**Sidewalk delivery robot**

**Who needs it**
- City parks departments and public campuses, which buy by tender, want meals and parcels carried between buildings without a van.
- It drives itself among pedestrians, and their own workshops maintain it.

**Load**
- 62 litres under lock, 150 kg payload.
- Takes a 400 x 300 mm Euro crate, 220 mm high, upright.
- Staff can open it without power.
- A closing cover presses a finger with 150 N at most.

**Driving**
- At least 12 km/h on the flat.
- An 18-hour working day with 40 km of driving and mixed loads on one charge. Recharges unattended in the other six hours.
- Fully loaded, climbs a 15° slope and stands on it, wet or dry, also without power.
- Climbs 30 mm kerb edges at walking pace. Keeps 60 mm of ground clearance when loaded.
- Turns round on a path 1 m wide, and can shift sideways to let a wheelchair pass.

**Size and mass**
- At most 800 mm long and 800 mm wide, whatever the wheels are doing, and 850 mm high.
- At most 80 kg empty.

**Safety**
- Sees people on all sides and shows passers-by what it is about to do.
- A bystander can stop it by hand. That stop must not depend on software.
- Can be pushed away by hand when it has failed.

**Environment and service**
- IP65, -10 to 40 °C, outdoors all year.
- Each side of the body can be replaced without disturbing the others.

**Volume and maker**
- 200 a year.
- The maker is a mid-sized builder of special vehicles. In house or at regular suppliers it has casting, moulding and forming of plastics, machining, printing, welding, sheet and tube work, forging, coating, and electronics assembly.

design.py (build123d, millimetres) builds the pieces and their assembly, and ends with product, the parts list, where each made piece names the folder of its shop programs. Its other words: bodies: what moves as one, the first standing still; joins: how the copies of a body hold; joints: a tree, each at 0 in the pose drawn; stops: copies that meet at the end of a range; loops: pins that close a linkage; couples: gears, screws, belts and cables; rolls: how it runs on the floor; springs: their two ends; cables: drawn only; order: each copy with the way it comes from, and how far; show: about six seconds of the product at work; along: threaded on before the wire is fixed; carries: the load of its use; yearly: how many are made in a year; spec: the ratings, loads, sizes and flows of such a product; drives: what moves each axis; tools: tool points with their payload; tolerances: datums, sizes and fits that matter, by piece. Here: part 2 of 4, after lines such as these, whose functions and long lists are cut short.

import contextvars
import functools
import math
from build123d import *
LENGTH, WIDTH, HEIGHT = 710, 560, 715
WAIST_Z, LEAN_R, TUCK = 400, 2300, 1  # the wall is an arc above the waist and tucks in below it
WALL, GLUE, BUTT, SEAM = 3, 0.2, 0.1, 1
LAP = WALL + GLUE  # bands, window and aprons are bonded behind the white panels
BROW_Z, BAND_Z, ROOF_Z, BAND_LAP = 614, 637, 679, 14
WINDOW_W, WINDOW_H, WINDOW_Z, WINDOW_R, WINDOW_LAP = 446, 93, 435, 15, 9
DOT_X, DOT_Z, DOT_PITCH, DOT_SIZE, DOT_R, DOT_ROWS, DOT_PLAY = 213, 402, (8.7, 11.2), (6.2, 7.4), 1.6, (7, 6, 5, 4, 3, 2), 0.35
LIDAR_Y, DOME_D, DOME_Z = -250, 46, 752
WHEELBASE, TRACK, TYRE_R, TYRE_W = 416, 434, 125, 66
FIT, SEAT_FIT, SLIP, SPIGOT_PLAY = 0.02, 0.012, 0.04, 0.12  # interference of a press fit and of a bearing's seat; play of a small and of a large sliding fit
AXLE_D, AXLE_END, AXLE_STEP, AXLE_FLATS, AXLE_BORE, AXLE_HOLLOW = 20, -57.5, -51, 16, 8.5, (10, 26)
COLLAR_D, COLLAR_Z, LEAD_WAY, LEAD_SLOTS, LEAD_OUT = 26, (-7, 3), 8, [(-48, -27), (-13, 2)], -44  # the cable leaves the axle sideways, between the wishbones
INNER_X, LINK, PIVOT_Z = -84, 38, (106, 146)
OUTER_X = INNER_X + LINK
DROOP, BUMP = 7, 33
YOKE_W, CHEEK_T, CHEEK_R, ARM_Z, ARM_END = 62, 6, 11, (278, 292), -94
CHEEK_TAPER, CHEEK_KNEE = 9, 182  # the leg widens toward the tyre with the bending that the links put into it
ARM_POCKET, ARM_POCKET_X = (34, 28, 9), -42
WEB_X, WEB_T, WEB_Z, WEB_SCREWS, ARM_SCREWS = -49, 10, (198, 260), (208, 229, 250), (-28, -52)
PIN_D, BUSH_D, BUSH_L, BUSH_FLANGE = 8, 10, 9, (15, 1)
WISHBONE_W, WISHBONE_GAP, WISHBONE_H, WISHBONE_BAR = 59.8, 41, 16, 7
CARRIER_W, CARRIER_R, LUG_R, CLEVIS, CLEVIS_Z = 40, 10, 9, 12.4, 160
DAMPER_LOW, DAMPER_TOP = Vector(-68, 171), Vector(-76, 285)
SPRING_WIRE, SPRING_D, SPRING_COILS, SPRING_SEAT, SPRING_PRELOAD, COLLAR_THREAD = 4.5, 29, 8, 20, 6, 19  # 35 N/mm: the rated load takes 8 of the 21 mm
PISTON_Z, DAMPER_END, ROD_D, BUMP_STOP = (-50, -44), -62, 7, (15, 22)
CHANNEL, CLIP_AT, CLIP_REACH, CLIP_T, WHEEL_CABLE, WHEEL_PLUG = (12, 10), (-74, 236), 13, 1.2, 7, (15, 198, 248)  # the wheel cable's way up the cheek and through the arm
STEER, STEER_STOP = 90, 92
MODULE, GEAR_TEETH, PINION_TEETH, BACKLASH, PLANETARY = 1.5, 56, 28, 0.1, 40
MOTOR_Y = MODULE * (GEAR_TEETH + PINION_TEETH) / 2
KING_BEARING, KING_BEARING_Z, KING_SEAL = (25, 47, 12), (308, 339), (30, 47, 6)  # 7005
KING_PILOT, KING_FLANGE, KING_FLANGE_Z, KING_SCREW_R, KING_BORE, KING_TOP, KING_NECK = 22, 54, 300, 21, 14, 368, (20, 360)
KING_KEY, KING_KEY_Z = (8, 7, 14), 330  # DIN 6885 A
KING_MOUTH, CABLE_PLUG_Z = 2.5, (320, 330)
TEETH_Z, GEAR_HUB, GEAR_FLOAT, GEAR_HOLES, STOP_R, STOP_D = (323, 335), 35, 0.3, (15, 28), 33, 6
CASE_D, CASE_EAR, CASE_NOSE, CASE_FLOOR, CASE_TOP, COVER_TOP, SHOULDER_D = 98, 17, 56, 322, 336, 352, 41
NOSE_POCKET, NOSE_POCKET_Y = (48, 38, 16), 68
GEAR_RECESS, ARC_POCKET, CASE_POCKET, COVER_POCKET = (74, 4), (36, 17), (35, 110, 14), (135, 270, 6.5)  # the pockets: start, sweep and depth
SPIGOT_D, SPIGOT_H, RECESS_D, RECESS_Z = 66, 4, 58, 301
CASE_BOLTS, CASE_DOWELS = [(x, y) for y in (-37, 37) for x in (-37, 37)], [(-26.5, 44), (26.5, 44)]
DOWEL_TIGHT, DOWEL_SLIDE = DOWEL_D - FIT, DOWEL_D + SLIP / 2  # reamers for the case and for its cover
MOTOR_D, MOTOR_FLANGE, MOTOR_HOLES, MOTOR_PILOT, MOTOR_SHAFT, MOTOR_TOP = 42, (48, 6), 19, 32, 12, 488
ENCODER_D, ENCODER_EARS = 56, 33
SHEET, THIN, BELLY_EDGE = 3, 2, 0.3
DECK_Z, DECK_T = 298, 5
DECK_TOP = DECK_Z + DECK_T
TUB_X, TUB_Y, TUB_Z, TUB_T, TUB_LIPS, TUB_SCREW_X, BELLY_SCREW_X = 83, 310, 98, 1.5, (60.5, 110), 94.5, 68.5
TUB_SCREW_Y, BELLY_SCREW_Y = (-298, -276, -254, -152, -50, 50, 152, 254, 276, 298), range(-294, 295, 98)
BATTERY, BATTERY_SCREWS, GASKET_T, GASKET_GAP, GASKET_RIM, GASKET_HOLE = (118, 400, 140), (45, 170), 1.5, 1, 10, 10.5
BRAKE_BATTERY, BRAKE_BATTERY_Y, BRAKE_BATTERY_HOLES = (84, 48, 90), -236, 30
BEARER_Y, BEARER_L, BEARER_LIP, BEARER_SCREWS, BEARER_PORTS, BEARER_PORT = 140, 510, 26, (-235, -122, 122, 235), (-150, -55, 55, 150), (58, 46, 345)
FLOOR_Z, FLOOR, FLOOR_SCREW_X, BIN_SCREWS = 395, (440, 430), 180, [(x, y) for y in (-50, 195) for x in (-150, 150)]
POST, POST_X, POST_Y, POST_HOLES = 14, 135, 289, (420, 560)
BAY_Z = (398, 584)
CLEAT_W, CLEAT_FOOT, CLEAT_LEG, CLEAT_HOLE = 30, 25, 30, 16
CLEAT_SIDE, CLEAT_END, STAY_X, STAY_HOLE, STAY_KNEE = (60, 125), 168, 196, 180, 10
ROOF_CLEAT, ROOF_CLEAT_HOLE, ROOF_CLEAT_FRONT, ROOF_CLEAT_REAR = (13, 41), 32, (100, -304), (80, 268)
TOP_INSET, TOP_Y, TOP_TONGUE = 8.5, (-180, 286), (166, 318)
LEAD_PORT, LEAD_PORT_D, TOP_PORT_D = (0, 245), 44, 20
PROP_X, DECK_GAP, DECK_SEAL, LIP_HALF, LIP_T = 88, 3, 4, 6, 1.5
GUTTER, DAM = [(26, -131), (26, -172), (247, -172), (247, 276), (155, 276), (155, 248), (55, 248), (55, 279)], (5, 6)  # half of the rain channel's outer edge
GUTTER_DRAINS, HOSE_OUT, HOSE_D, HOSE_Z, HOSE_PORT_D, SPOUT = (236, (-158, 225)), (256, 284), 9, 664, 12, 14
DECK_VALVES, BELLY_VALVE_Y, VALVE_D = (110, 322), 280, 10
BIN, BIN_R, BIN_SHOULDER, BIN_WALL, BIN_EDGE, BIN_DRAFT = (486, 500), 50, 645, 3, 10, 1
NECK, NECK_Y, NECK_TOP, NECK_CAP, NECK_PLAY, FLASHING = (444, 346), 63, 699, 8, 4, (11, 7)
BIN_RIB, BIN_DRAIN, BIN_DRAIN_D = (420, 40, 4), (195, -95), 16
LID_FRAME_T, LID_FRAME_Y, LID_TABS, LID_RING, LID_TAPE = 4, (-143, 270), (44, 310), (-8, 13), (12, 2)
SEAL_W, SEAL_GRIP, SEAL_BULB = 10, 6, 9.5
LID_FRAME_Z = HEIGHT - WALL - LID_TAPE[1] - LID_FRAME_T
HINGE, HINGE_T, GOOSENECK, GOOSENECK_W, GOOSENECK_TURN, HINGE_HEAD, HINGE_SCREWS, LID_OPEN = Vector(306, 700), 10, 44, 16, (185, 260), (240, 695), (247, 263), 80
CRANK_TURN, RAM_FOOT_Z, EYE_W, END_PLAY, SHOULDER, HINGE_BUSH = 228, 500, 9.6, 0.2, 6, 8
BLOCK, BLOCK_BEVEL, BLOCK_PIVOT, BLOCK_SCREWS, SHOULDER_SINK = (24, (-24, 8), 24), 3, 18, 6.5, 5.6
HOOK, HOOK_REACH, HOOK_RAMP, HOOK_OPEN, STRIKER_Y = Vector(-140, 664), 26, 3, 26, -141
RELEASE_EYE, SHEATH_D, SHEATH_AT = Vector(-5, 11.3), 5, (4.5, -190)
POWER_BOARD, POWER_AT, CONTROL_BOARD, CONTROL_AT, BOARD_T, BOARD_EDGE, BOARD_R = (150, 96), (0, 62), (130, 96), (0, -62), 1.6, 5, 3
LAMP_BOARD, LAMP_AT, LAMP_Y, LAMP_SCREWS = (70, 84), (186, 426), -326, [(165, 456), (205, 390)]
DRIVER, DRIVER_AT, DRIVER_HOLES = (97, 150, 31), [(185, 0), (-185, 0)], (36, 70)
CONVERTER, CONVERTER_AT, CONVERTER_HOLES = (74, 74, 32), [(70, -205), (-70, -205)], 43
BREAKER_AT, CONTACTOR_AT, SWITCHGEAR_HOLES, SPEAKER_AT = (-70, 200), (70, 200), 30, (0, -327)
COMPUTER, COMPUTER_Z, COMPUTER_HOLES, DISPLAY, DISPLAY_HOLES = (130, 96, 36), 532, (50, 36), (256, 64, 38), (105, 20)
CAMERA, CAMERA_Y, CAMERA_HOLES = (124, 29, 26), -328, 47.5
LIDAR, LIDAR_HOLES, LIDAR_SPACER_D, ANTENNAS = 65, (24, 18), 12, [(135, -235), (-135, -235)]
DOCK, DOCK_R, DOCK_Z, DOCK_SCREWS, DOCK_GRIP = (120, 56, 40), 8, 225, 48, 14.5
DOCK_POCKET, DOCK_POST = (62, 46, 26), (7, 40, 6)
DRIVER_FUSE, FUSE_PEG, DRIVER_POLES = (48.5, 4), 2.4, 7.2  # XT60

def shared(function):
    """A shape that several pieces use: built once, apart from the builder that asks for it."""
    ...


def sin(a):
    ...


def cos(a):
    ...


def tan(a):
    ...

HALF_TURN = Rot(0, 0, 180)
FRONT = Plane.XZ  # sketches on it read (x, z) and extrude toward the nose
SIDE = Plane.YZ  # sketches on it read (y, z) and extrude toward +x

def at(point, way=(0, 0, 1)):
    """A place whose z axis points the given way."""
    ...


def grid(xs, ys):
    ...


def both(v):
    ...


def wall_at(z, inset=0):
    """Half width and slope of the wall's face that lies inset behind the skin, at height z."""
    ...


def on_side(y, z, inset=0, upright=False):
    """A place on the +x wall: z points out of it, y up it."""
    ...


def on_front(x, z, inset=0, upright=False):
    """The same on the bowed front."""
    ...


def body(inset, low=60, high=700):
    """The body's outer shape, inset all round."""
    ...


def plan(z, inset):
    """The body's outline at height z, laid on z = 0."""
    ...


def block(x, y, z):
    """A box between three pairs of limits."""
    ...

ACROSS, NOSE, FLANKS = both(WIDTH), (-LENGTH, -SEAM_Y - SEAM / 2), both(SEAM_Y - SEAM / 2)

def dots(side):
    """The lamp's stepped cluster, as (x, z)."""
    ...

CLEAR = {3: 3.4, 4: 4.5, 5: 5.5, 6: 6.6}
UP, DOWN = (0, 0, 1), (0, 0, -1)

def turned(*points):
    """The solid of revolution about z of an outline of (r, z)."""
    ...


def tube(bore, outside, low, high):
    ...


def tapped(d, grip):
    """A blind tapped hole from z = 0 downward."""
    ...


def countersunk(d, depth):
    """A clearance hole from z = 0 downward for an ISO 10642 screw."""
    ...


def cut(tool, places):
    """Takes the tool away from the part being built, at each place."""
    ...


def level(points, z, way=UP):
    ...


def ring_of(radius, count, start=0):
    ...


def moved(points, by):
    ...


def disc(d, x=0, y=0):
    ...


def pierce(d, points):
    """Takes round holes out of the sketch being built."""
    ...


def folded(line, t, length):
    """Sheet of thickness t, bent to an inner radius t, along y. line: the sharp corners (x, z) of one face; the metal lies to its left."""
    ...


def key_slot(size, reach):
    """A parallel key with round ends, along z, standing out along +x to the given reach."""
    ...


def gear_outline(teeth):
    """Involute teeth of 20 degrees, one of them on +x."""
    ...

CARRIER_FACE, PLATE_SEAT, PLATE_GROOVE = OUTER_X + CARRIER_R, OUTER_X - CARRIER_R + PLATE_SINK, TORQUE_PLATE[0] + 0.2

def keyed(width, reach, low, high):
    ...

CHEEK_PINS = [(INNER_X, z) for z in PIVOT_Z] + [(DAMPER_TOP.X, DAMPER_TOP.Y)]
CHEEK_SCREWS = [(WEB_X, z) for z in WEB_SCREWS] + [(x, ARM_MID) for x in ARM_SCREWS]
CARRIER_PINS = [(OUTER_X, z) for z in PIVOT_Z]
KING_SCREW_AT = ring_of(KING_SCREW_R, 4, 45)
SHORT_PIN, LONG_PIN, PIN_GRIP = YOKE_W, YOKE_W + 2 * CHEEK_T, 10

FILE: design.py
def make_cheek():
    back, edge = INNER_X - CHEEK_R, WEB_X + WEB_T / 2
    foot = (INNER_X + CHEEK_R * cos(CHEEK_TAPER), PIVOT_Z[0] - CHEEK_R * sin(CHEEK_TAPER))
    knee = (foot[0] + (CHEEK_KNEE - foot[1]) * tan(CHEEK_TAPER), CHEEK_KNEE)
    with BuildPart() as cheek:
        with BuildSketch() as outline:
            with BuildLine():
                Polyline(foot, knee, (edge, WEB_Z[0]), (edge, ARM_Z[0] - 16), (ARM_SCREWS[0] + 8, ARM_Z[0]), (ARM_SCREWS[0] + 8, ARM_Z[1]), (back, ARM_Z[1]), (back, PIVOT_Z[0]))
                ThreePointArc((back, PIVOT_Z[0]), (INNER_X, PIVOT_Z[0] - CHEEK_R), foot)
            make_face()
            fillet(outline.vertices().filter_by(lambda v: v.Y > PIVOT_Z[1]), 5)
            pierce(PIN_D, CHEEK_PINS)
            pierce(CLEAR[5], CHEEK_SCREWS)
            pierce(4, [CLIP_AT])
        extrude(amount=CHEEK_T)
    return cheek.part


def p_clip(d):
    """Its screw lies on the z axis."""
    r = d / 2 + CLIP_T
    with BuildPart() as clip:
        with BuildSketch(FRONT):
            Polygon((-5, 0), (CLIP_REACH, 0), (CLIP_REACH, 2 * CLIP_T), (-5, 2 * CLIP_T), align=None)
            add(disc(2 * r, CLIP_REACH, r))
            pierce(d, [(CLIP_REACH, r)])
        extrude(amount=5, both=True)
        add(tube(0, CLEAR[4], 0, r), mode=Mode.SUBTRACT)
    return clip.part


def flanks(points, half):
    """Places on both y faces of a piece, at each (x, z)."""
    return [at((x, side * half, z), (0, side, 0)) for side in (-1, 1) for x, z in points]


def across(points):
    """Places on y = 0 whose z runs along y."""
    return [at((x, 0, z), (0, 1, 0)) for x, z in points]


def make_yoke_web():
    with BuildPart() as web:
        with Locations((WEB_X, 0, sum(WEB_Z) / 2)):
            Box(WEB_T, YOKE_W, WEB_Z[1] - WEB_Z[0])
        cut(tapped(5, PIN_GRIP), flanks(CHEEK_SCREWS[:3], YOKE_W / 2))
    return web.part


def make_yoke_arm():
    """Reaches over the tyre to the kingpin."""
    with BuildPart() as arm:
        with BuildSketch(Plane.XY.offset(ARM_Z[0])):
            Circle(YOKE_W / 2)
            Rectangle(-ARM_END, YOKE_W, align=(Align.MAX, Align.CENTER))
            with Locations((ARM_END, 0)):
                SlotOverall(2 * (DAMPER_TOP.X + 13 - ARM_END), CLEVIS, mode=Mode.SUBTRACT)
            Circle(KING_PILOT / 2, mode=Mode.SUBTRACT)
            pierce(CLEAR[6], KING_SCREW_AT)
        extrude(amount=ARM_Z[1] - ARM_Z[0])
        with BuildSketch(Plane.XY.offset(ARM_Z[0])), Locations((0, YOKE_W / 4 + 1)):
            SlotCenterToCenter(YOKE_W / 2 + 2, CHANNEL[0], rotation=90)
        extrude(amount=CHANNEL[1], mode=Mode.SUBTRACT)
        with BuildSketch(Plane.XY.offset(ARM_Z[0])), Locations((ARM_POCKET_X, 0)):
            RectangleRounded(*ARM_POCKET[:2], 6)
        extrude(amount=ARM_POCKET[2], mode=Mode.SUBTRACT)
        cut(tube(0, 11, 0, 6), level(KING_SCREW_AT, ARM_Z[0]))
        cut(tube(0, PIN_D, -YOKE_W, YOKE_W), across(CHEEK_PINS[2:]))
        cut(tapped(5, PIN_GRIP), flanks(CHEEK_SCREWS[3:], YOKE_W / 2))
    return arm.part


def make_wishbone():
    """Its inner pivot is the y axis."""
    with BuildPart() as bone:
        with BuildSketch(FRONT):
            with Locations((LINK / 2, 0)):
                SlotCenterToCenter(LINK, WISHBONE_H)
            pierce(BUSH_D, [(0, 0), (LINK, 0)])
        extrude(amount=WISHBONE_W / 2, both=True)
        with BuildSketch(), Locations((WISHBONE_BAR + LINK, 0)):
            RectangleRounded(2 * LINK, WISHBONE_GAP, 4.5)
        extrude(amount=WISHBONE_H, both=True, mode=Mode.SUBTRACT)
    return bone.part


def make_carrier():
    """Holds the axle between the wishbones; the groove in its back takes the torque plate."""
    with BuildPart() as carrier:
        with BuildSketch(FRONT) as outline:
            with Locations((OUTER_X, sum(PIVOT_Z) / 2)):
                SlotCenterToCenter(PIVOT_Z[1] - PIVOT_Z[0], 2 * CARRIER_R, rotation=90)
            SlotArc(Edge.make_line((OUTER_X, PIVOT_Z[1]), DAMPER_LOW), 2 * LUG_R)
            fillet(outline.vertices().sort_by_distance((OUTER_X - CARRIER_R, PIVOT_Z[1] - 2, 0))[0], 7)
            pierce(PIN_D, CARRIER_PINS)
            pierce(PIN_D - FIT, [(DAMPER_LOW.X, DAMPER_LOW.Y)])
        extrude(amount=CARRIER_W / 2, both=True)
        cut(tube(0, AXLE_D, INNER_X, 0), [at((0, 0, TYRE_R), (1, 0, 0))])
        cut(block((INNER_X, PLATE_SEAT), both(CARRIER_W), both(PLATE_GROOVE / 2)), [Pos(0, 0, TYRE_R)])
        cut(block((LEAD_SLOTS[0][0], 0), (0, CARRIER_W), both(LEAD_WAY / 2)), [Pos(0, 0, TYRE_R)])
        add(block((INNER_X, 0), both(CLEVIS / 2), (CLEVIS_Z, WEB_Z[0])), mode=Mode.SUBTRACT)
    return carrier.part


def pin_outline(length, d):
    return (0, -length / 2), (d / 2 - 0.4, -length / 2), (d / 2, 0.4 - length / 2), (d / 2, length / 2 - 0.4), (d / 2 - 0.4, length / 2), (0, length / 2)


def pivot_pin(length, d):
    with BuildPart() as pin:
        add(turned(*pin_outline(length, d)))
        cut(tapped(5, PIN_GRIP), [at((0, 0, length / 2)), at((0, 0, -length / 2), DOWN)])
    return pin.part


def make_carrier_pin():
    return pivot_pin(SHORT_PIN, PIN_D + FIT)


def make_yoke_pin():
    return pivot_pin(LONG_PIN, PIN_D - SLIP / 2)


def damper_length(turn=0):
    """From eye to eye, with the wishbones turned up so far."""
    return (DAMPER_TOP - DAMPER_LOW - Vector(LINK * (cos(turn) - 1), LINK * sin(turn))).length


DAMPER_L = damper_length()
DAMPER_IN, DAMPER_OUT = DAMPER_L - damper_length(BUMP), damper_length(-DROOP) - DAMPER_L
SPRING_L = DAMPER_L - 2 * SPRING_SEAT


@shared
def eye(outside, bore, width):
    """A ring about the y axis."""
    return tube(bore, outside, -width / 2, width / 2).rotate(Axis.X, 90)


def make_damper_body():
    """Hangs from its eye at the origin."""
    with BuildPart() as damper:
        add([eye(14, 0, 12), tube(0, 11, -13, 0), tube(0, COLLAR_THREAD, -26, -12), tube(0, 18, DAMPER_END, -26)])
        add([eye(PIN_D + SLIP, 0, 14), tube(0, 14, PISTON_Z[0] - DAMPER_OUT, PISTON_Z[1] + DAMPER_IN), tube(0, ROD_D + 0.06, DAMPER_END, PISTON_Z[0])], mode=Mode.SUBTRACT)
    return damper.part


def make_damper_rod():
    with BuildPart() as rod:
        add([tube(0, 13.9, *PISTON_Z), tube(0, ROD_D, -DAMPER_L, PISTON_Z[0]), tube(0, 12, 6 - DAMPER_L, 15 - DAMPER_L), Pos(0, 0, -DAMPER_L) * eye(15, 0, 12)])
        add(tube(0, SPRING_D + 1, SPRING_SEAT - 4 - DAMPER_L, SPRING_SEAT - DAMPER_L))
        cut(eye(PIN_D + SLIP, 0, 14), [Pos(0, 0, -DAMPER_L)])
    return rod.part


def make_spring_collar():
    """Two screw onto the damper, set the preload and lock each other."""
    with BuildPart() as collar:
        add(tube(COLLAR_THREAD, SPRING_D + 1, 0, 4))
        with PolarLocations((SPRING_D + 1) / 2, 6):
            Cylinder(1.5, 12, mode=Mode.SUBTRACT)
    return collar.part


def make_spring():
    with BuildPart() as spring:
        add(tube(SPRING_D - 2 * SPRING_WIRE, SPRING_D, 0, SPRING_L))
    return spring.part


# Steering

KING_D, KING_SEAT = KING_BEARING[0], KING_BEARING[1] - FIT
KING_KEY_REACH = KING_D / 2 + 3
KING_NUT_Z = KING_BEARING_Z[1] + KING_BEARING[2]
GEAR_HUB_Z = (KING_BEARING_Z[0] + KING_BEARING[2], KING_BEARING_Z[1] - GEAR_FLOAT)
KING_TIGHT, KING_SLIDE = (KING_D + SEAT_FIT) / 2, (KING_D - SLIP / 2) / 2
GEAR_TIP, PINION_TIP = MODULE * (GEAR_TEETH + 2), MODULE * (PINION_TEETH + 2)
MOTOR_SCREW_AT = moved(grid(both(MOTOR_HOLES), both(MOTOR_HOLES)), (0, MOTOR_Y))
STOP_TURN = STEER_STOP - 0.87  # the slot is 1 wider than its pin
STOP_FLOOR, GEAR_HOLE_AT = CASE_FLOOR - 5, ring_of(GEAR_HOLES[1], 8, -90)[1:]
PINION_KEY = (4, MOTOR_SHAFT / 2 + 1.8)
KINGPIN_OUTLINE = (
    (KING_BORE / 2 + KING_MOUTH, ARM_Z[1] - 4), (KING_PILOT / 2 - 0.5, ARM_Z[1] - 4), ((KING_PILOT - SLIP) / 2, ARM_Z[1] - 3.5), ((KING_PILOT - SLIP) / 2, ARM_Z[1]), (KING_FLANGE / 2, ARM_Z[1]), (KING_FLANGE / 2, KING_FLANGE_Z),
    (KING_SEAL[0] / 2, KING_FLANGE_Z), (KING_SEAL[0] / 2, KING_BEARING_Z[0] - 0.8), (KING_SEAL[0] / 2 - 0.4, KING_BEARING_Z[0]), (KING_TIGHT, KING_BEARING_Z[0]), (KING_TIGHT, GEAR_HUB_Z[0] - 0.5),
    (KING_SLIDE, GEAR_HUB_Z[0]), (KING_SLIDE, KING_NECK[1] - 1), (KING_SLIDE - 1, KING_NECK[1]),
    ((KING_NECK[0] - SLIP) / 2, KING_NECK[1]), ((KING_NECK[0] - SLIP) / 2, KING_TOP - 0.5), (KING_NECK[0] / 2 - 0.5, KING_TOP), (KING_BORE / 2 + 1, KING_TOP), (KING_BORE / 2, KING_TOP - 1), (KING_BORE / 2, ARM_Z[1] - 4 + KING_MOUTH),
)


def make_kingpin():
    """Hollow for the wheel's cable. The lower bearing is tight on it; the upper one slides, and a KM5 nut on M25 x 1.5 sets their preload."""
    with BuildPart() as pin:
        add(turned(*KINGPIN_OUTLINE))
        cut(tube(0, 6, ARM_Z[1], KING_FLANGE_Z), level(KING_SCREW_AT, 0))
        cut(key_slot(KING_KEY, KING_KEY_REACH), [Pos(0, 0, KING_KEY_Z)])
    return pin.part


def make_steering_gear():
    """Keyed to the kingpin between the two bearings."""
    with BuildPart() as gear:
        extrude(Pos(0, 0, TEETH_Z[0]) * gear_outline(GEAR_TEETH), TEETH_Z[1] - TEETH_Z[0], dir=UP)
        add(tube(0, GEAR_HUB, *GEAR_HUB_Z))
        add([tube(0, KING_D + SLIP / 2, *GEAR_HUB_Z), keyed(KING_KEY[0], KING_KEY_REACH + 0.3, *GEAR_HUB_Z)], mode=Mode.SUBTRACT)
        add(tube(GEAR_HUB, GEAR_RECESS[0], TEETH_Z[1] - GEAR_RECESS[1], TEETH_Z[1]), mode=Mode.SUBTRACT)
        cut(tube(0, STOP_D - FIT, *TEETH_Z), [Pos(0, -STOP_R)])
        cut(tube(0, GEAR_HOLES[0], *TEETH_Z), level(GEAR_HOLE_AT, 0))
    return gear.part


def make_pinion():
    with BuildPart() as pinion:
        extrude(Pos(0, 0, TEETH_Z[0]) * gear_outline(PINION_TEETH), TEETH_Z[1] - TEETH_Z[0], dir=UP)
        add([tube(0, MOTOR_SHAFT, *TEETH_Z), keyed(*PINION_KEY, *TEETH_Z)], mode=Mode.SUBTRACT)
    return pinion.part


@shared
def case_outline():
    ear = CASE_BOLTS[-1][1]
    with BuildSketch() as outline:
        Circle(CASE_D / 2)
        with Locations((0, ear)):
            SlotCenterToCenter(2 * ear, CASE_EAR)
        with Locations((0, MOTOR_Y)):
            RectangleRounded(CASE_NOSE, CASE_NOSE, 8)
        with Locations(CASE_BOLTS[:2]):
            Circle(CASE_EAR / 2)
        fillet(outline.vertices().filter_by(lambda v: abs(math.hypot(v.X, v.Y) - CASE_D / 2) < 0.01 and abs(v.Y) > 1 or abs(v.Y - ear - CASE_EAR / 2) < 0.01 and abs(v.X) < ear - 1), 8.5)
    return outline.face()


@shared
def gear_room():
    with BuildSketch() as room:
        Circle(GEAR_TIP / 2 + 2)
        with Locations((0, MOTOR_Y)):
            Circle(PINION_TIP / 2 + 2)
        fillet(room.vertices().filter_by(lambda v: 10 < v.Y < MOTOR_Y - 10), 3)
    return room.face()


@shared
def stop_slot():
    return SlotArc(CenterArc((0, 0), STOP_R, -90 - STOP_TURN, 2 * STOP_TURN), STOP_D + 1).face()


@shared
def arc_pocket(start, sweep):
    return SlotArc(CenterArc((0, 0), ARC_POCKET[0], start, sweep), ARC_POCKET[1]).face()


def make_steering_case():
    with BuildPart() as case:
        extrude(Pos(0, 0, DECK_TOP) * case_outline(), CASE_TOP - DECK_TOP, dir=UP)
        add(tube(0, SPIGOT_D, DECK_TOP - SPIGOT_H, DECK_TOP))
        extrude(Pos(0, 0, CASE_FLOOR) * gear_room(), CASE_TOP - CASE_FLOOR, dir=UP, mode=Mode.SUBTRACT)
        extrude(Pos(0, 0, STOP_FLOOR) * stop_slot(), CASE_FLOOR - STOP_FLOOR, dir=UP, mode=Mode.SUBTRACT)
        extrude(Pos(0, 0, CASE_FLOOR) * arc_pocket(*CASE_POCKET[:2]), CASE_POCKET[2], dir=DOWN, mode=Mode.SUBTRACT)
        add([tube(0, RECESS_D, DECK_Z, RECESS_Z), tube(0, KING_SEAT, DECK_Z, GEAR_HUB_Z[0]), tube(0, SHOULDER_D, DECK_Z, CASE_FLOOR)], mode=Mode.SUBTRACT)
        with BuildSketch(Plane.XY.offset(DECK_TOP)), Locations((0, NOSE_POCKET_Y)):
            RectangleRounded(*NOSE_POCKET[:2], 7)
        extrude(amount=NOSE_POCKET[2], mode=Mode.SUBTRACT)
        chamfer(case.edges().filter_by(GeomType.CIRCLE).filter_by(lambda e: abs(e.radius - KING_SEAT / 2) < 0.01).sort_by(Axis.Z)[0], 0.5)
        cut(tube(0, CLEAR[6], DECK_TOP, CASE_TOP), level(CASE_BOLTS, 0))
        cut(tube(0, DOWEL_TIGHT, DECK_TOP, CASE_TOP), level(CASE_DOWELS, 0))
    return case.part


def make_steering_cover():
    with BuildPart() as cover:
        with BuildSketch(Plane.XY.offset(CASE_TOP)):
            add(case_outline())
            for d, points in ((SHOULDER_D, [(0, 0)]), (MOTOR_PILOT, [(0, MOTOR_Y)]), (6, CASE_BOLTS), (DOWEL_SLIDE, CASE_DOWELS)):
                pierce(d, points)
        extrude(amount=COVER_TOP - CASE_TOP)
        add(tube(0, KING_SEAT, KING_BEARING_Z[1], COVER_TOP), mode=Mode.SUBTRACT)
        extrude(Pos(0, 0, CASE_TOP) * arc_pocket(*COVER_POCKET[:2]), COVER_POCKET[2], dir=UP, mode=Mode.SUBTRACT)
        chamfer(cover.edges().filter_by(GeomType.CIRCLE).filter_by(lambda e: abs(e.radius - KING_SEAT / 2) < 0.01).sort_by(Axis.Z)[-1], 0.5)
        cut(tapped(4, 10), level(MOTOR_SCREW_AT, COVER_TOP))
        cut(tapped(3, 6), level(ring_of(ENCODER_EARS, 2), COVER_TOP))
    return cover.part


def make_steering_motor():
    """Planetary reducer, brushless servo and driver, one above the other."""
    with BuildPart() as motor:
        with BuildSketch(Plane.XY.offset(COVER_TOP)):
            RectangleRounded(MOTOR_FLANGE[0], MOTOR_FLANGE[0], 5)
            pierce(CLEAR[4], grid(both(MOTOR_HOLES), both(MOTOR_HOLES)))
        extrude(amount=MOTOR_FLANGE[1])
        add([tube(0, MOTOR_PILOT - SLIP, COVER_TOP - 8, COVER_TOP), tube(0, MOTOR_D, COVER_TOP, 406), tube(0, MOTOR_D - 3, 406, 462), tube(0, MOTOR_D, 462, MOTOR_TOP)])
        add([tube(0, MOTOR_SHAFT + 0.06, CASE_TOP, COVER_TOP + 6), tube(0, 24.1, COVER_TOP + 5.95, COVER_TOP + 12.05)], mode=Mode.SUBTRACT)
    return motor.part


def make_steering_shaft():
    """The reducer's output, with its key."""
    with BuildPart() as shaft:
        add([tube(0, MOTOR_SHAFT - SLIP, TEETH_Z[0], COVER_TOP + 6), tube(0, 24, COVER_TOP + 6, COVER_TOP + 12), keyed(PINION_KEY[0], PINION_KEY[1] - 0.3, TEETH_Z[0] + 1, TEETH_Z[1])])
    return shaft.part


def make_lock_nut():
    with BuildPart() as nut:
        add(turned((KING_D / 2, 0), (16, 0), (19, 2), (19, 7), (KING_D / 2, 7)))
        with PolarLocations(19, 4):
            Box(4, 5, 20, mode=Mode.SUBTRACT)
    return nut.part


def make_encoder_body():
    with BuildPart() as encoder:
        with BuildSketch(Plane.XY.offset(COVER_TOP)):
            SlotCenterToCenter(2 * ENCODER_EARS, 9)
            pierce(CLEAR[3], ring_of(ENCODER_EARS, 2))
        extrude(amount=4)
        add(tube(0, ENCODER_D, COVER_TOP, KING_TOP))
        add([tube(0, 42, COVER_TOP, KING_NECK[1]), tube(0, 30.4, COVER_TOP, KING_TOP)], mode=Mode.SUBTRACT)
    return encoder.part


# Frame

CORNERS = [(x, y) for y in (-WHEELBASE / 2, WHEELBASE / 2) for x in both(TRACK / 2)]
CORNER_AT = [Pos(x, y) * Rot(0, 0, 0 if x > 0 else 180) for x, y in CORNERS]
CASE_AT = [Pos(x, y) * Rot(0, 0, 0 if y > 0 else 180) for x, y in CORNERS]
TURNS = [Pos(), HALF_TURN]
POST_AT, PROP_AT = grid(both(POST_X), (-POST_Y, POST_Y)), grid(both(PROP_X), [0])
TOP_TOP = ROOF_Z + SHEET
BAY_Y = POST_Y + POST / 2
BIN_Z = FLOOR_Z + SHEET
BEARER_FOOT_Y, BEARER_TOP_Y = BEARER_Y - 14, BEARER_Y + 16
INWARD = Plane((0, 0, 0), (0, 0, -1), (0, 1, 0)).location  # turns a place on the wall so that x points in and z up


def spots(places, point):
    return [tuple((place * Pos(point)).position)[:2] for place in places]


# Each wall comes off by itself: two screws under the deck, and two that the open lid uncovers.
# Without power the release lock in the tail draws the hook, and the lid is lifted by hand against the actuator's friction.
LOW_CLEAT_AT = [turn * place * INWARD for turn in TURNS for place in [on_front(x, DECK_TOP, LAP, True) for x in both(CLEAT_END)] + [on_side(y, DECK_TOP, LAP, True) for y in both(CLEAT_SIDE[0])]]
TOP_CLEAT_AT = [turn * on_side(y, ROOF_Z, 2 * LAP, True) * INWARD for turn in TURNS for y in both(CLEAT_SIDE[1])]
STAY_AT = [on_front(x, ROOF_Z, 2 * LAP, True) * INWARD for x in both(STAY_X)]
STAY_SCREW_AT, ROOF_SCREW_AT, TAIL_SCREW_AT = spots(STAY_AT, (STAY_HOLE, 0)), *[grid(both(x), [y]) for x, y in (ROOF_CLEAT_FRONT, ROOF_CLEAT_REAR)]
ROOF_CLEAT_AT = [Pos(x, y, TOP_TOP) * Rot(0, 0, turn) for points, turn in ((ROOF_SCREW_AT, -90), (STAY_SCREW_AT, 90), (TAIL_SCREW_AT, -90)) for x, y in points]


def board_holes(size):
    return grid(both(size[0] / 2 - BOARD_EDGE), both(size[1] / 2 - BOARD_EDGE))


BOARD_SCREW_AT = moved(board_holes(POWER_BOARD), POWER_AT) + moved(board_holes(CONTROL_BOARD), CONTROL_AT)
UNIT_SCREW_AT = (
    [p for centre in DRIVER_AT for p in moved(grid(both(DRIVER_HOLES[0]), both(DRIVER_HOLES[1])), centre)]
    + [p for centre in CONVERTER_AT for p in moved(ring_of(CONVERTER_HOLES, 2), centre)]
    + [p for centre in (BREAKER_AT, CONTACTOR_AT) for p in moved(ring_of(SWITCHGEAR_HOLES, 2), centre)]
)
SPEAKER_SCREW_AT = moved(ring_of(SWITCHGEAR_HOLES, 2), SPEAKER_AT)
TUB_SCREW_AT, BEARER_SCREW_AT = grid(both(TUB_SCREW_X), TUB_SCREW_Y), grid(BEARER_SCREWS, both(BEARER_FOOT_Y))
BELLY_SCREW_AT, BATTERY_SCREW_AT, BELLY_Z = grid(both(BELLY_SCREW_X), BELLY_SCREW_Y), grid(both(BATTERY_SCREWS[0]), both(BATTERY_SCREWS[1])), TUB_Z - GASKET_GAP
BRAKE_BATTERY_TAPS = ring_of(BRAKE_BATTERY_HOLES, 2)
BRAKE_BATTERY_SCREW_AT = moved(BRAKE_BATTERY_TAPS, (0, BRAKE_BATTERY_Y))
FLOOR_SCREW_AT = grid(both(FLOOR_SCREW_X), both(BEARER_TOP_Y))
CASE_BOLT_AT = [p for corner in CORNERS for p in moved(CASE_BOLTS, corner)]
DECK_TAPS = {3: BOARD_SCREW_AT, 4: UNIT_SCREW_AT + SPEAKER_SCREW_AT, 5: TUB_SCREW_AT + BEARER_SCREW_AT}
CLINCH, POST_GRIP = {3: 4.2, 4: 5.4, 5: 6.4}, 15  # holes for clinch nuts
GUTTER_DRAIN_AT, HOSE_PORT_AT = grid(both(GUTTER_DRAINS[0]), GUTTER_DRAINS[1]), grid(both(HOSE_OUT[0]), both(-HOSE_OUT[1])) + [BIN_DRAIN]
DECK_VALVE_AT, BELLY_VALVE_AT = grid(*map(both, DECK_VALVES)), grid([0], both(BELLY_VALVE_Y))


def make_deck():
    with BuildPart() as deck:
        with BuildSketch():
            add(plan(DECK_Z, WALL + DECK_GAP))
            for d, points in DECK_TAPS.items():
                pierce(d, points)
            pierce(SPIGOT_D + 0.4, CORNERS)
            pierce(CLEAR[4], spots(LOW_CLEAT_AT, (CLEAT_HOLE, 0)))
            pierce(LEAD_PORT_D, [LEAD_PORT])
            for centre, size in ((POWER_AT, POWER_BOARD), (CONTROL_AT, CONTROL_BOARD)):
                with Locations(centre):
                    RectangleRounded(size[0] - 30, size[1] - 16, 10, mode=Mode.SUBTRACT)
            pierce(TOP_PORT_D, [SPEAKER_AT])
            pierce(HOSE_PORT_D, HOSE_PORT_AT)
            pierce(VALVE_D, DECK_VALVE_AT)
        extrude(amount=DECK_T)
        cut(countersunk(6, DECK_T), level(CASE_BOLT_AT + POST_AT + PROP_AT, 0, DOWN))
    return deck.part


def make_deck_seal():
    """Foam tape round the deck's edge, squeezed by the panels."""
    with BuildPart() as seal:
        with BuildSketch():
            add(plan(DECK_Z, WALL + DECK_GAP - DECK_SEAL))
            add(plan(DECK_Z, WALL + DECK_GAP), mode=Mode.SUBTRACT)
        extrude(amount=DECK_T)
    return seal.part


TUB_LINE = ((TUB_LIPS[1], DECK_Z), (TUB_X - TUB_T, DECK_Z), (TUB_X - TUB_T, TUB_Z + TUB_T), (TUB_LIPS[0], TUB_Z + TUB_T))


def make_tub_wall():
    with BuildPart() as wall:
        add(folded(TUB_LINE, TUB_T, 2 * TUB_Y))
        cut(tube(0, CLEAR[5], DECK_Z - TUB_T, DECK_Z), level(grid([TUB_SCREW_X], TUB_SCREW_Y), 0))
        cut(tube(0, CLINCH[5], TUB_Z, TUB_Z + TUB_T), level(grid([BELLY_SCREW_X], BELLY_SCREW_Y), 0))
    return wall.part


@shared
def tub_end_outline():
    x, lip, z = TUB_X - TUB_T - 0.1, TUB_LIPS[0] - 0.1, TUB_Z + TUB_T + 0.1
    half = [(lip, TUB_Z), (lip, z), (x - TUB_T, z), (x, z + TUB_T), (x, DECK_Z)]
    return Face(Wire.make_polygon(half + [(-u, v) for u, v in reversed(half)]))


def make_tub_front():
    with BuildPart() as end:
        extrude(tub_end_outline(), TUB_T, dir=UP)
    return end.part


def make_tub_rear():
    with BuildPart() as end:
        with BuildSketch():
            add(tub_end_outline())
            with Locations((0, DOCK_Z)):
                RectangleRounded(*DOCK_POCKET[:2], DOCK_R, mode=Mode.SUBTRACT)
            pierce(CLEAR[5], grid(both(DOCK_SCREWS), [DOCK_Z]))
        extrude(amount=TUB_T)
    return end.part


def make_belly_plate():
    with BuildPart() as belly:
        with BuildSketch():
            RectangleRounded(2 * (TUB_X - TUB_T), 2 * TUB_Y, 4)
            pierce(CLEAR[5], BELLY_SCREW_AT)
            pierce(CLEAR[6], BATTERY_SCREW_AT)
            pierce(CLEAR[4], BRAKE_BATTERY_SCREW_AT)
            pierce(VALVE_D, BELLY_VALVE_AT)
        extrude(amount=THIN)
        chamfer([edge for face in belly.faces().filter_by(Plane.XY) for edge in face.outer_wire().edges()], BELLY_EDGE)
    return belly.part


def make_belly_gasket():
    """Closed-cell foam. Washers in its holes take the screws' force and stop the squeeze at a third."""
    with BuildPart() as gasket:
        with BuildSketch():
            RectangleRounded(2 * (TUB_X - 2 * TUB_T), 2 * TUB_Y, 2)
            RectangleRounded(2 * TUB_LIPS[0], 2 * (TUB_Y - GASKET_RIM), 4, mode=Mode.SUBTRACT)
            pierce(GASKET_HOLE, BELLY_SCREW_AT)
        extrude(amount=GASKET_T)
    return gasket.part


BEARER_LINE = ((BEARER_Y - BEARER_LIP, DECK_TOP), (BEARER_Y + THIN, DECK_TOP), (BEARER_Y + THIN, FLOOR_Z - THIN), (BEARER_Y + BEARER_LIP, FLOOR_Z - THIN))


def make_bearer():
    """A Z section that stiffens the deck and carries the cargo floor."""
    with BuildPart() as bearer:
        add(folded(BEARER_LINE, THIN, BEARER_L))
        cut(tube(0, CLEAR[5], DECK_TOP, DECK_TOP + THIN), level(grid([BEARER_FOOT_Y], BEARER_SCREWS), 0))
        cut(tube(0, CLINCH[5], FLOOR_Z - THIN, FLOOR_Z), level(grid([BEARER_TOP_Y], both(FLOOR_SCREW_X)), 0))
        with BuildSketch(SIDE), Locations(grid(BEARER_PORTS, [BEARER_PORT[2]])):
            add(port_outline())
        extrude(amount=WIDTH, mode=Mode.SUBTRACT)
    return bearer.part


@shared
def port_outline(grow=0):
    return RectangleRounded(BEARER_PORT[0] + 2 * grow, BEARER_PORT[1] + 2 * grow, 12 + grow)


def make_edge_grommet():
    """Lines a bearer's port."""
    with BuildPart() as lining:
        extrude(port_outline(3) - port_outline(-1), THIN / 2 + 1, both=True)
        extrude(port_outline(4) - port_outline(), THIN / 2, both=True, mode=Mode.SUBTRACT)
    return lining.part


def make_cargo_floor():
    with BuildPart() as floor:
        with BuildSketch():
            RectangleRounded(*FLOOR, BIN_R)
            pierce(CLEAR[5], FLOOR_SCREW_AT)
            pierce(CLINCH[5], BIN_SCREWS)
            pierce(CLEAR[6], PROP_AT)
            pierce(2 * BIN_DRAIN_D, [BIN_DRAIN])
            with GridLocations(84, 156, 3, 2):
                RectangleRounded(56, 100, 16, mode=Mode.SUBTRACT)
            with Locations((0, BEARER_TOP_Y + 35), (0, -BEARER_TOP_Y - 35)), GridLocations(84, 0, 3, 1):
                SlotOverall(56, 24, mode=Mode.SUBTRACT)
        extrude(amount=SHEET)
    return floor.part

def pillar(top):
    with BuildPart() as bar:
        add(block(both(POST / 2), both(POST / 2), (DECK_TOP, top)))
        cut(tapped(6, POST_GRIP), [at((0, 0, top)), at((0, 0, DECK_TOP), DOWN)])
    return bar.part


def make_post():
    with BuildPart() as post:
        add(pillar(ROOF_Z))
        cut(tube(0, 5, -POST, POST), across(grid([0], POST_HOLES)))
    return post.part


def make_floor_pillar():
    return pillar(FLOOR_Z)


HINGE_X = POST_X - BLOCK[0] / 2 - END_PLAY - HINGE_T / 2
RAM_X = HINGE_X - HINGE_T / 2 - END_PLAY - EYE_W / 2
RAM_BLOCK_X = RAM_X - EYE_W / 2 - 2 * END_PLAY - BLOCK[0] / 2
BLOCK_BOLT = POST_Y - HINGE.X
BAY_SCREWS = grid(both(POST_X), POST_HOLES)
COMPUTER_TAPS, DISPLAY_TAPS = (grid(both(x), both(y)) for x, y in (COMPUTER_HOLES, DISPLAY_HOLES))
COMPUTER_SCREWS, DISPLAY_SCREWS = moved(COMPUTER_TAPS, (0, COMPUTER_Z)), moved(DISPLAY_TAPS, (0, WINDOW_Z))
RAM_BLOCK_SCREWS = grid([RAM_BLOCK_X - BLOCK_SCREWS, RAM_BLOCK_X + BLOCK_SCREWS], [RAM_FOOT_Z])


def bay_plate(screws, windows, bolts=()):
    """Braces two posts; drawn as (x, z)."""
    with BuildPart() as plate:
        with BuildSketch():
            with Locations((0, sum(BAY_Z) / 2)):
                RectangleRounded(2 * POST_X + POST + 2, BAY_Z[1] - BAY_Z[0], 6)
            for window in windows:
                with Locations(window[:2]):
                    RectangleRounded(*window[2:], 10, mode=Mode.SUBTRACT)
            pierce(CLEAR[5], BAY_SCREWS)
            pierce(CLEAR[4], screws)
            if bolts:
                pierce(CLEAR[6], bolts)
        extrude(amount=SHEET)
    return plate.part


def make_front_plate():
    return bay_plate(COMPUTER_SCREWS + DISPLAY_SCREWS, [(0, WINDOW_Z + 6, 180, 62), *[(x, COMPUTER_Z - 4, width, 76) for x, width in ((-91, 56), (0, 72), (91, 56))]])


def make_rear_plate():
    return bay_plate(RAM_BLOCK_SCREWS, [(-34, sum(BAY_Z) / 2, 160, 130)], [(RAM_BLOCK_X, RAM_FOOT_Z + BLOCK_BOLT)])


def on_band(down):
    """A point of a cleat's line that lies on the band, so far under its top."""
    return wall_at(ROOF_Z, 2 * LAP)[0] - wall_at(ROOF_Z - down, 2 * LAP)[0], -down


ROOF_RISE = HEIGHT - WALL - BUTT - TOP_TOP
LOW_CLEAT_LINE = ((-CLEAT_LEG * tan(TUCK), CLEAT_LEG), (0, 0), (CLEAT_FOOT, 0))
TOP_CLEAT_LINE = ((CLEAT_FOOT, 0), (0, 0), on_band(CLEAT_LEG))
STAY_LINE = ((STAY_HOLE + CLEAT_FOOT - CLEAT_HOLE, 0), (STAY_KNEE, 0), on_band(STAY_KNEE), on_band(STAY_KNEE + CLEAT_LEG))
ROOF_CLEAT_LINE = [(x - ROOF_CLEAT_HOLE, z) for x, z in ((ROOF_CLEAT[0], ROOF_RISE), (0, ROOF_RISE), (0, 0), (ROOF_CLEAT[1], 0))]


def cleat(line, hole):
    """Bonded to a cover, with a hole for a clinch nut or a screw."""
    with BuildPart() as angle:
        add(folded(tuple(line), THIN, CLEAT_W))
        cut(tube(0, CLINCH[4], -THIN, THIN), [Pos(hole, 0)])
    return angle.part


def make_lower_cleat():
    return cleat(LOW_CLEAT_LINE, CLEAT_HOLE)


def make_upper_cleat():
    return cleat(TOP_CLEAT_LINE, CLEAT_HOLE)


def make_nose_stay():
    return cleat(STAY_LINE, STAY_HOLE)


def make_roof_cleat():
    return cleat(ROOF_CLEAT_LINE, 0)


HINGE_BLOCK_SCREWS = [(x + d, HINGE.X) for x in both(POST_X) for d in both(BLOCK_SCREWS)]
LIDAR_SCREWS = moved(grid(both(LIDAR_HOLES[0]), both(LIDAR_HOLES[1])), (0, LIDAR_Y))
SERVO_X, SERVO_Y = -14, HOOK.X - 10  # the face of the servo's ears, and its middle
SERVO_SCREWS, SERVO_BRACKET_SCREWS = grid([SERVO_Y - 24, SERVO_Y + 24], [HOOK.Y]), grid([SERVO_X - 17], [SERVO_Y - 16, SERVO_Y + 16])
TOP_PORTS = [(-18, LIDAR_Y + 56)] + [(x * 0.62, y) for x, y in ANTENNAS]
SHEATH_SCREW = (SHEATH_AT[0] + CLIP_REACH, SHEATH_AT[1])


def make_top_frame():
    """Between the neck's flashing and the dam it is the floor of a rain channel, which drains at its four corners."""
    with BuildPart() as frame:
        with BuildSketch() as outline:
            with Locations((0, sum(TOP_Y) / 2)):
                Rectangle(WIDTH, TOP_Y[1] - TOP_Y[0])
            RectangleRounded(2 * TOP_TONGUE[0], 2 * TOP_TONGUE[1], 14)
            fillet(outline.vertices().filter_by(lambda v: abs(v.X) < WIDTH / 2 - 1 and TOP_Y[0] - 1 < v.Y < TOP_Y[1] + 1), 10)
            add(plan(TOP_TOP, TOP_INSET), mode=Mode.INTERSECT)
            add(mouth(-NECK_PLAY), mode=Mode.SUBTRACT)
            with Locations(grid(both(HINGE_X), [HINGE.X - 20])):
                RectangleRounded(HINGE_T + 3, 64, 2, mode=Mode.SUBTRACT)
            with Locations((HINGE_X - 2, HINGE.X - 40)):
                RectangleRounded(40, 24, 4, mode=Mode.SUBTRACT)
            with Locations((SHEET / 2, HOOK.X - 14)):
                RectangleRounded(SHEET + 4, 34, 2, mode=Mode.SUBTRACT)
            with Locations(grid(both(88), [-195]) + [(0, -296)]):
                SlotOverall(92, 26, mode=Mode.SUBTRACT)
            pierce(CLEAR[4], spots(TOP_CLEAT_AT, (CLEAT_HOLE, 0)) + STAY_SCREW_AT + ROOF_SCREW_AT + HINGE_BLOCK_SCREWS + SERVO_BRACKET_SCREWS)
            for d, points in ((CLEAR[6], POST_AT), (CLINCH[4], TAIL_SCREW_AT + [SHEATH_SCREW]), (CLEAR[3], LIDAR_SCREWS), (TOP_PORT_D, TOP_PORTS), (HOSE_D + 0.4, GUTTER_DRAIN_AT)):
                pierce(d, points)
        extrude(amount=SHEET)
    return frame.part


def make_rain_dam():
    """Runs round the hatch beyond its seams, and inside the slots of hook and hinges."""
    with BuildPart() as dam:
        with BuildSketch() as channel:
            Polygon(*GUTTER, *[(-x, y) for x, y in reversed(GUTTER)], align=None)
            fillet(channel.vertices(), 2 * DAM[0])
            inside = channel.face()
            offset(amount=DAM[0])
            add(inside, mode=Mode.SUBTRACT)
        extrude(amount=DAM[1])
    return dam.part


def make_drain_elbow():
    """Its flange lies under the frame at z = 0, and its spout points along y."""
    spout = at((0, 0, HOSE_Z - ROOF_Z), (0, 1, 0))
    with BuildPart() as elbow:
        add([tube(0, HOSE_D, HOSE_Z - ROOF_Z - 5, SHEET), tube(0, 2 * HOSE_D, -2, 0), spout * tube(0, HOSE_D - 2, 0, SPOUT)])
        add([tube(0, HOSE_D - 3, HOSE_Z - ROOF_Z - 3, SHEET), spout * tube(0, HOSE_D - 4, 0, SPOUT)], mode=Mode.SUBTRACT)
    return elbow.part


# Bin and lid

@shared
def bin_body(inset):
    """The bin as it leaves the mould, shut on top, parted at its shoulder."""
    with BuildPart() as bin_:
        with BuildSketch(Plane.XY.offset(BIN_SHOULDER - inset)):
            RectangleRounded(BIN[0] - 2 * inset, BIN[1] - 2 * inset, BIN_R - inset)
        extrude(amount=BIN_Z - BIN_SHOULDER + 2 * inset, taper=BIN_DRAFT)
        with BuildSketch(Plane.XY.offset(BIN_SHOULDER - inset)), Locations((0, NECK_Y)):
            RectangleRounded(NECK[0] - 2 * inset, NECK[1] - 2 * inset, BIN_R - 10 - inset)
        extrude(amount=NECK_TOP + NECK_CAP - BIN_SHOULDER, taper=BIN_DRAFT)
        levels = bin_.edges().filter_by(lambda e: e.bounding_box().size.Z < 1e-4).group_by(Axis.Z, tol_digits=2)
        fillet(levels[0] + levels[-1] + ShapeList(e for e in levels[1] if abs(e.center().X) > NECK[0] / 2 + 1 or abs(e.center().Y) > BIN[1] / 2 - BIN_WALL - 1), BIN_EDGE - 3 - inset)
        shoulder = bin_.faces().filter_by(Plane.XY).sort_by(Axis.Z)[1]
        fillet(shoulder.inner_wires()[0].edges(), BIN_WALL + inset)
        grow = 2 * inset * tan(15)
        with BuildSketch(Plane.XY.offset(BIN_Z + inset)), Locations(grid([0], (-BEARER_TOP_Y, 0, BEARER_TOP_Y))):
            SlotOverall(BIN_RIB[0] + grow, BIN_RIB[1] + grow)
        extrude(amount=BIN_RIB[2], taper=60, mode=Mode.SUBTRACT)
    return bin_.part


@shared
def mouth(inset):
    return (Pos(0, NECK_Y) * RectangleRounded(NECK[0] - 2 * inset, NECK[1] - 2 * inset, BIN_R - 10 - inset)).face()


def make_bin():
    """The neck is routed to its height from the floor, so that the moulding's shrinkage doesn't reach the seal."""
    with BuildPart() as bin_:
        add(bin_body(0))
        add(bin_body(BIN_WALL), mode=Mode.SUBTRACT)
        add(block(ACROSS, ACROSS, (NECK_TOP, HEIGHT)), mode=Mode.SUBTRACT)
        cut(tube(0, BIN_DRAIN_D, 0, BIN_WALL), level([BIN_DRAIN], BIN_Z))
        cut(tube(0, CLEAR[6], BIN_Z - 1, BIN_Z + 2 * BIN_WALL), level(BIN_SCREWS, 0))
    return bin_.part


HINGE_SCREW_AT, STRIKER_SCREWS = grid(both(HINGE_X), HINGE_SCREWS), grid(both(11), [STRIKER_Y + 15])


def make_lid_frame():
    """A seat for the seal, with tabs for the striker and the hinges."""
    with BuildPart() as frame:
        with BuildSketch() as outline:
            add(mouth(LID_RING[0]))
            for width, y in zip(LID_TABS, LID_FRAME_Y):
                with Locations((0, (y + NECK_Y) / 2)):
                    RectangleRounded(width, abs(y - NECK_Y), 6)
            fillet(outline.vertices().filter_by(lambda v: any(abs(abs(v.X) - width / 2) < 0.01 for width in LID_TABS) and abs(v.Y - NECK_Y) < NECK[1] / 2 - LID_RING[0] + 1), 12)
            add(mouth(LID_RING[1]), mode=Mode.SUBTRACT)
            with Locations((0, LID_FRAME_Y[1])):
                RectangleRounded(2 * ROOF_CLEAT_REAR[0] + 24, 44, 8, mode=Mode.SUBTRACT)
        extrude(amount=LID_FRAME_T)
        cut(countersunk(5, LID_FRAME_T), level(HINGE_SCREW_AT, LID_FRAME_T))
        cut(countersunk(3, LID_FRAME_T), level(STRIKER_SCREWS, LID_FRAME_T))
    return frame.part


@shared
def neck_ring(outer, inner, low, high):
    """A band between two insets from the neck's outline."""
    return extrude(Pos(0, 0, low) * (mouth(outer) - mouth(inner)), high - low, dir=UP)


def make_lid_seal():
    """Pushed onto the neck's edge; its hollow bulb is drawn by its outline."""
    middle = (NECK_TOP - BIN_SHOULDER) * tan(BIN_DRAFT) + BIN_WALL / 2
    with BuildPart() as seal:
        add(neck_ring(middle - SEAL_W / 2, middle + SEAL_W / 2, -SEAL_GRIP, SEAL_BULB))
        fillet(seal.edges().group_by(Axis.Z)[-1], SEAL_W / 2 - 0.5)
        add(neck_ring(middle - BIN_WALL / 2 + 0.2, middle + BIN_WALL / 2 - 0.2, -SEAL_GRIP, 0), mode=Mode.SUBTRACT)
    return seal.part


def make_neck_flashing():
    """An angle of rubber: its foot sticks to the top frame, its lip hugs the neck."""
    with BuildPart() as flashing:
        add([neck_ring(-FLASHING[0], BIN_WALL, TOP_TOP, TOP_TOP + LIP_T), neck_ring(-1, BIN_WALL, TOP_TOP, TOP_TOP + FLASHING[1])])
        add(bin_body(0.3), mode=Mode.SUBTRACT)
    return flashing.part


def on_gooseneck(turn):
    return HINGE + Vector(cos(turn), sin(turn)) * GOOSENECK


CRANK_PIN, HINGE_GRIP = on_gooseneck(CRANK_TURN), 8


def make_hinge_arm():
    """A gooseneck that lifts the lid clear of the roof, drawn as (y, z)."""
    with BuildPart() as arm:
        with BuildSketch():
            SlotArc(Edge.make_circle(GOOSENECK, Plane(HINGE), *GOOSENECK_TURN), GOOSENECK_W)
            SlotArc(Edge.make_line(HINGE, on_gooseneck(GOOSENECK_TURN[1])), GOOSENECK_W - 1)
            Polygon((HINGE_HEAD[0], LID_FRAME_Z), HINGE_HEAD, on_gooseneck(205), (LID_FRAME_Y[1], HINGE.Y - 3), (LID_FRAME_Y[1], LID_FRAME_Z), align=None)
            pierce(HINGE_BUSH, [(HINGE.X, HINGE.Y)])
            pierce(SHOULDER, [(CRANK_PIN.X, CRANK_PIN.Y)])
        extrude(amount=HINGE_T)
        cut(tapped(5, HINGE_GRIP), [at((y, LID_FRAME_Z, HINGE_T / 2), (0, 1, 0)) for y in HINGE_SCREWS])
    return arm.part


def make_pivot_block():
    """Holds a shoulder screw by its shoulder, at either end: two are bolted onto the rear posts for the lid, one carries the actuator's foot."""
    with BuildPart() as pivot:
        add(block(both(BLOCK[0] / 2), BLOCK[1], (0, BLOCK[2])))
        chamfer(pivot.edges().filter_by(Axis.X).group_by(Axis.Z)[-1].sort_by(Axis.Y)[-1], BLOCK_BEVEL)
        cut(tapped(4, 7), level(ring_of(BLOCK_SCREWS, 2), 0, DOWN))
        cut(tube(0, CLEAR[6], 0, BLOCK[2]), [Pos(0, BLOCK_BOLT)])
        cut(turned((0, 0), (SHOULDER / 2, 0), (SHOULDER / 2, -SHOULDER_SINK), (2.5, -SHOULDER_SINK), (2.5, -BLOCK[0] / 2), (0, -BLOCK[0] / 2)), [at((side * BLOCK[0] / 2, 0, BLOCK_PIVOT), (side, 0, 0)) for side in both(1)])
    return pivot.part


RAM_FOOT = Vector(BAY_Y - BLOCK_PIVOT, RAM_FOOT_Z)
RAM_L = (CRANK_PIN - RAM_FOOT).length
RAM_STROKE = (on_gooseneck(CRANK_TURN - LID_OPEN) - RAM_FOOT).length - RAM_L


def make_actuator():
    """Stands on its eye at the origin."""
    with BuildPart() as actuator:
        add([eye(14, 0, EYE_W), tube(0, 9, 0, 12), tube(0, 26, 10, 140)])
        add([eye(6.05, 0, 14), tube(0, 14, 70, 76 + RAM_STROKE + 1), tube(0, 9.06, 80, 141)], mode=Mode.SUBTRACT)
    return actuator.part


def make_ram():
    with BuildPart() as ram:
        add([tube(0, 13.9, 70, 76), tube(0, 9, 72, RAM_L), Pos(0, 0, RAM_L) * eye(12, 0, EYE_W)])
        cut(eye(6.05, 0, 14), [Pos(0, 0, RAM_L)])
    return ram.part


STRIKER_LINE = ((STRIKER_Y + 23, LID_FRAME_Z), (STRIKER_Y, LID_FRAME_Z), (STRIKER_Y, HOOK.Y + HOOK_REACH - 6))


def make_striker():
    with BuildPart() as striker:
        add(folded(STRIKER_LINE, THIN, 36))
        with BuildSketch(SIDE), Locations((0, HOOK.Y + HOOK_REACH + 3.8)):
            RectangleRounded(12, 8, 1)
        extrude(amount=STRIKER_Y, mode=Mode.SUBTRACT)
        cut(tube(0, CLINCH[3], LID_FRAME_Z - THIN, LID_FRAME_Z), level([(y, x) for x, y in STRIKER_SCREWS], 0))
    return striker.part


HORN_SCREWS = ring_of(6.5, 2, 90)


def make_hook():
    """Drawn as (y, z) about the servo's axis, which lies plumb under the catch. Its ramp draws the lid down onto the seal; the release wire pulls at its eye."""
    with BuildPart() as hook:
        with BuildSketch():
            Circle(11.5)
            Polygon((-9, 0), (4, 0), (-4, 20), (-4, HOOK_REACH), (1.5, HOOK_REACH), (10, HOOK_REACH + HOOK_RAMP), (10, HOOK_REACH + HOOK_RAMP + 1.2), (5, HOOK_REACH + 6), (-11, HOOK_REACH + 6), (-13, 18), align=None)
            pierce(3, [(RELEASE_EYE.X, RELEASE_EYE.Y)])
            pierce(CLEAR[3], HORN_SCREWS)
        extrude(amount=SHEET)
    return hook.part


SERVO_LINE = ((SERVO_X, HOOK.Y - 15), (SERVO_X, ROOF_Z), (SERVO_X - 26, ROOF_Z))


def make_servo_bracket():
    with BuildPart() as bracket:
        add(Pos(0, SERVO_Y) * folded(SERVO_LINE, THIN, 58))
        with BuildSketch(SIDE), Locations((SERVO_Y, HOOK.Y)):
            RectangleRounded(37, 14, 0.5)
        extrude(amount=2 * SERVO_X, mode=Mode.SUBTRACT)
        cut(tube(0, CLINCH[3], -THIN, 0), [at((SERVO_X, y, z), (1, 0, 0)) for y, z in SERVO_SCREWS])
        cut(tube(0, CLINCH[4], ROOF_Z - THIN, ROOF_Z), level(SERVO_BRACKET_SCREWS, 0))
    return bracket.part


def make_servo():
    with BuildPart() as servo:
        add([block((SERVO_X - 24, -4), (SERVO_Y - 18, SERVO_Y + 18), (HOOK.Y - 6.5, HOOK.Y + 6.5)), block((SERVO_X, SERVO_X + 2), (SERVO_Y - 28, SERVO_Y + 28), (HOOK.Y - 6.5, HOOK.Y + 6.5))])
        cut(tube(0, CLEAR[3], 0, 2), [at((SERVO_X, y, z), (1, 0, 0)) for y, z in SERVO_SCREWS])
        cut(turned((0, -10.05), (4.55, -10.05), (4.55, -7.95), (3.03, -7.95), (3.03, 0), (0, 0)), [at((0, HOOK.X, HOOK.Y), (1, 0, 0))])
    return servo.part


def make_servo_horn():
    with BuildPart() as horn:
        add([tube(0, 19, -3.5, 0), tube(0, 6, -8, -3), tube(0, 9, -10, -8)])
        cut(tube(0, 3, -3.5, 0), level(HORN_SCREWS, 0))
    return horn.part


# Lamps, sensors and electrics

LENS_T, LENS_BOSS, LENS_RIM = 3, 3, 2.2


def lamp_lens(side):
    """Light pipes that stand free in the display window's holes, on a plate that carries the lamp board; its rim is bonded to the window all round."""
    plate = FRONT.offset(-LAMP_Y).location * Pos(side * LAMP_AT[0], LAMP_AT[1])
    with BuildPart() as lens:
        for inset, draft, mode in ((0, 0.6, Mode.ADD), (LENS_RIM, -0.6, Mode.SUBTRACT)):
            with BuildSketch(plate):
                RectangleRounded(LAMP_BOARD[0] - 2 * inset, LAMP_BOARD[1] - 2 * inset, 4 - inset)
            extrude(amount=20, taper=draft, mode=mode)
        add(body(LAP + WALL, 50, 710), mode=Mode.INTERSECT)
        with BuildSketch(FRONT.offset(-LAMP_Y)), Locations(dots(side)):
            RectangleRounded(DOT_SIZE[0] - 2 * DOT_PLAY, DOT_SIZE[1] - 2 * DOT_PLAY, DOT_R - DOT_PLAY)
        extrude(amount=20, taper=0.6)
        add(body(LAP), mode=Mode.INTERSECT)
        with BuildSketch(plate):
            RectangleRounded(*LAMP_BOARD, 4)
        extrude(amount=-LENS_T)
        places = [at((side * x, LAMP_Y, z), (0, 1, 0)) for x, z in LAMP_SCREWS]
        add([place * tube(0, 7, 0, LENS_T + LENS_BOSS) for place in places])
        cut(tube(0, 1.7, 0, LENS_T + LENS_BOSS), places)
    return lens.part


def make_left_lens():
    return lamp_lens(1)


def make_right_lens():
    return lamp_lens(-1)


def bare_board(size, holes, d=3.2, pegs=()):
    with BuildPart() as board:
        with BuildSketch():
            RectangleRounded(*size, BOARD_R)
            pierce(d, holes)
            if pegs:
                pierce(FUSE_PEG, pegs)
        extrude(amount=BOARD_T)
    return board.part


def on_lamp_board(points, side):
    return [(side * (abs(x) - LAMP_AT[0]), z - LAMP_AT[1]) for x, z in points]


def make_left_lamp_board():
    return bare_board(LAMP_BOARD, on_lamp_board(LAMP_SCREWS, 1), 2.7)


def make_right_lamp_board():
    return bare_board(LAMP_BOARD, on_lamp_board(LAMP_SCREWS, -1), 2.7)


def make_power_board():
    return bare_board(POWER_BOARD, board_holes(POWER_BOARD), pegs=grid(both(DRIVER_FUSE[0]), DRIVER_FUSE[1:]))


def make_controller_board():
    return bare_board(CONTROL_BOARD, board_holes(CONTROL_BOARD))


CAMERA_BACK = CAMERA_Y + CAMERA[2]
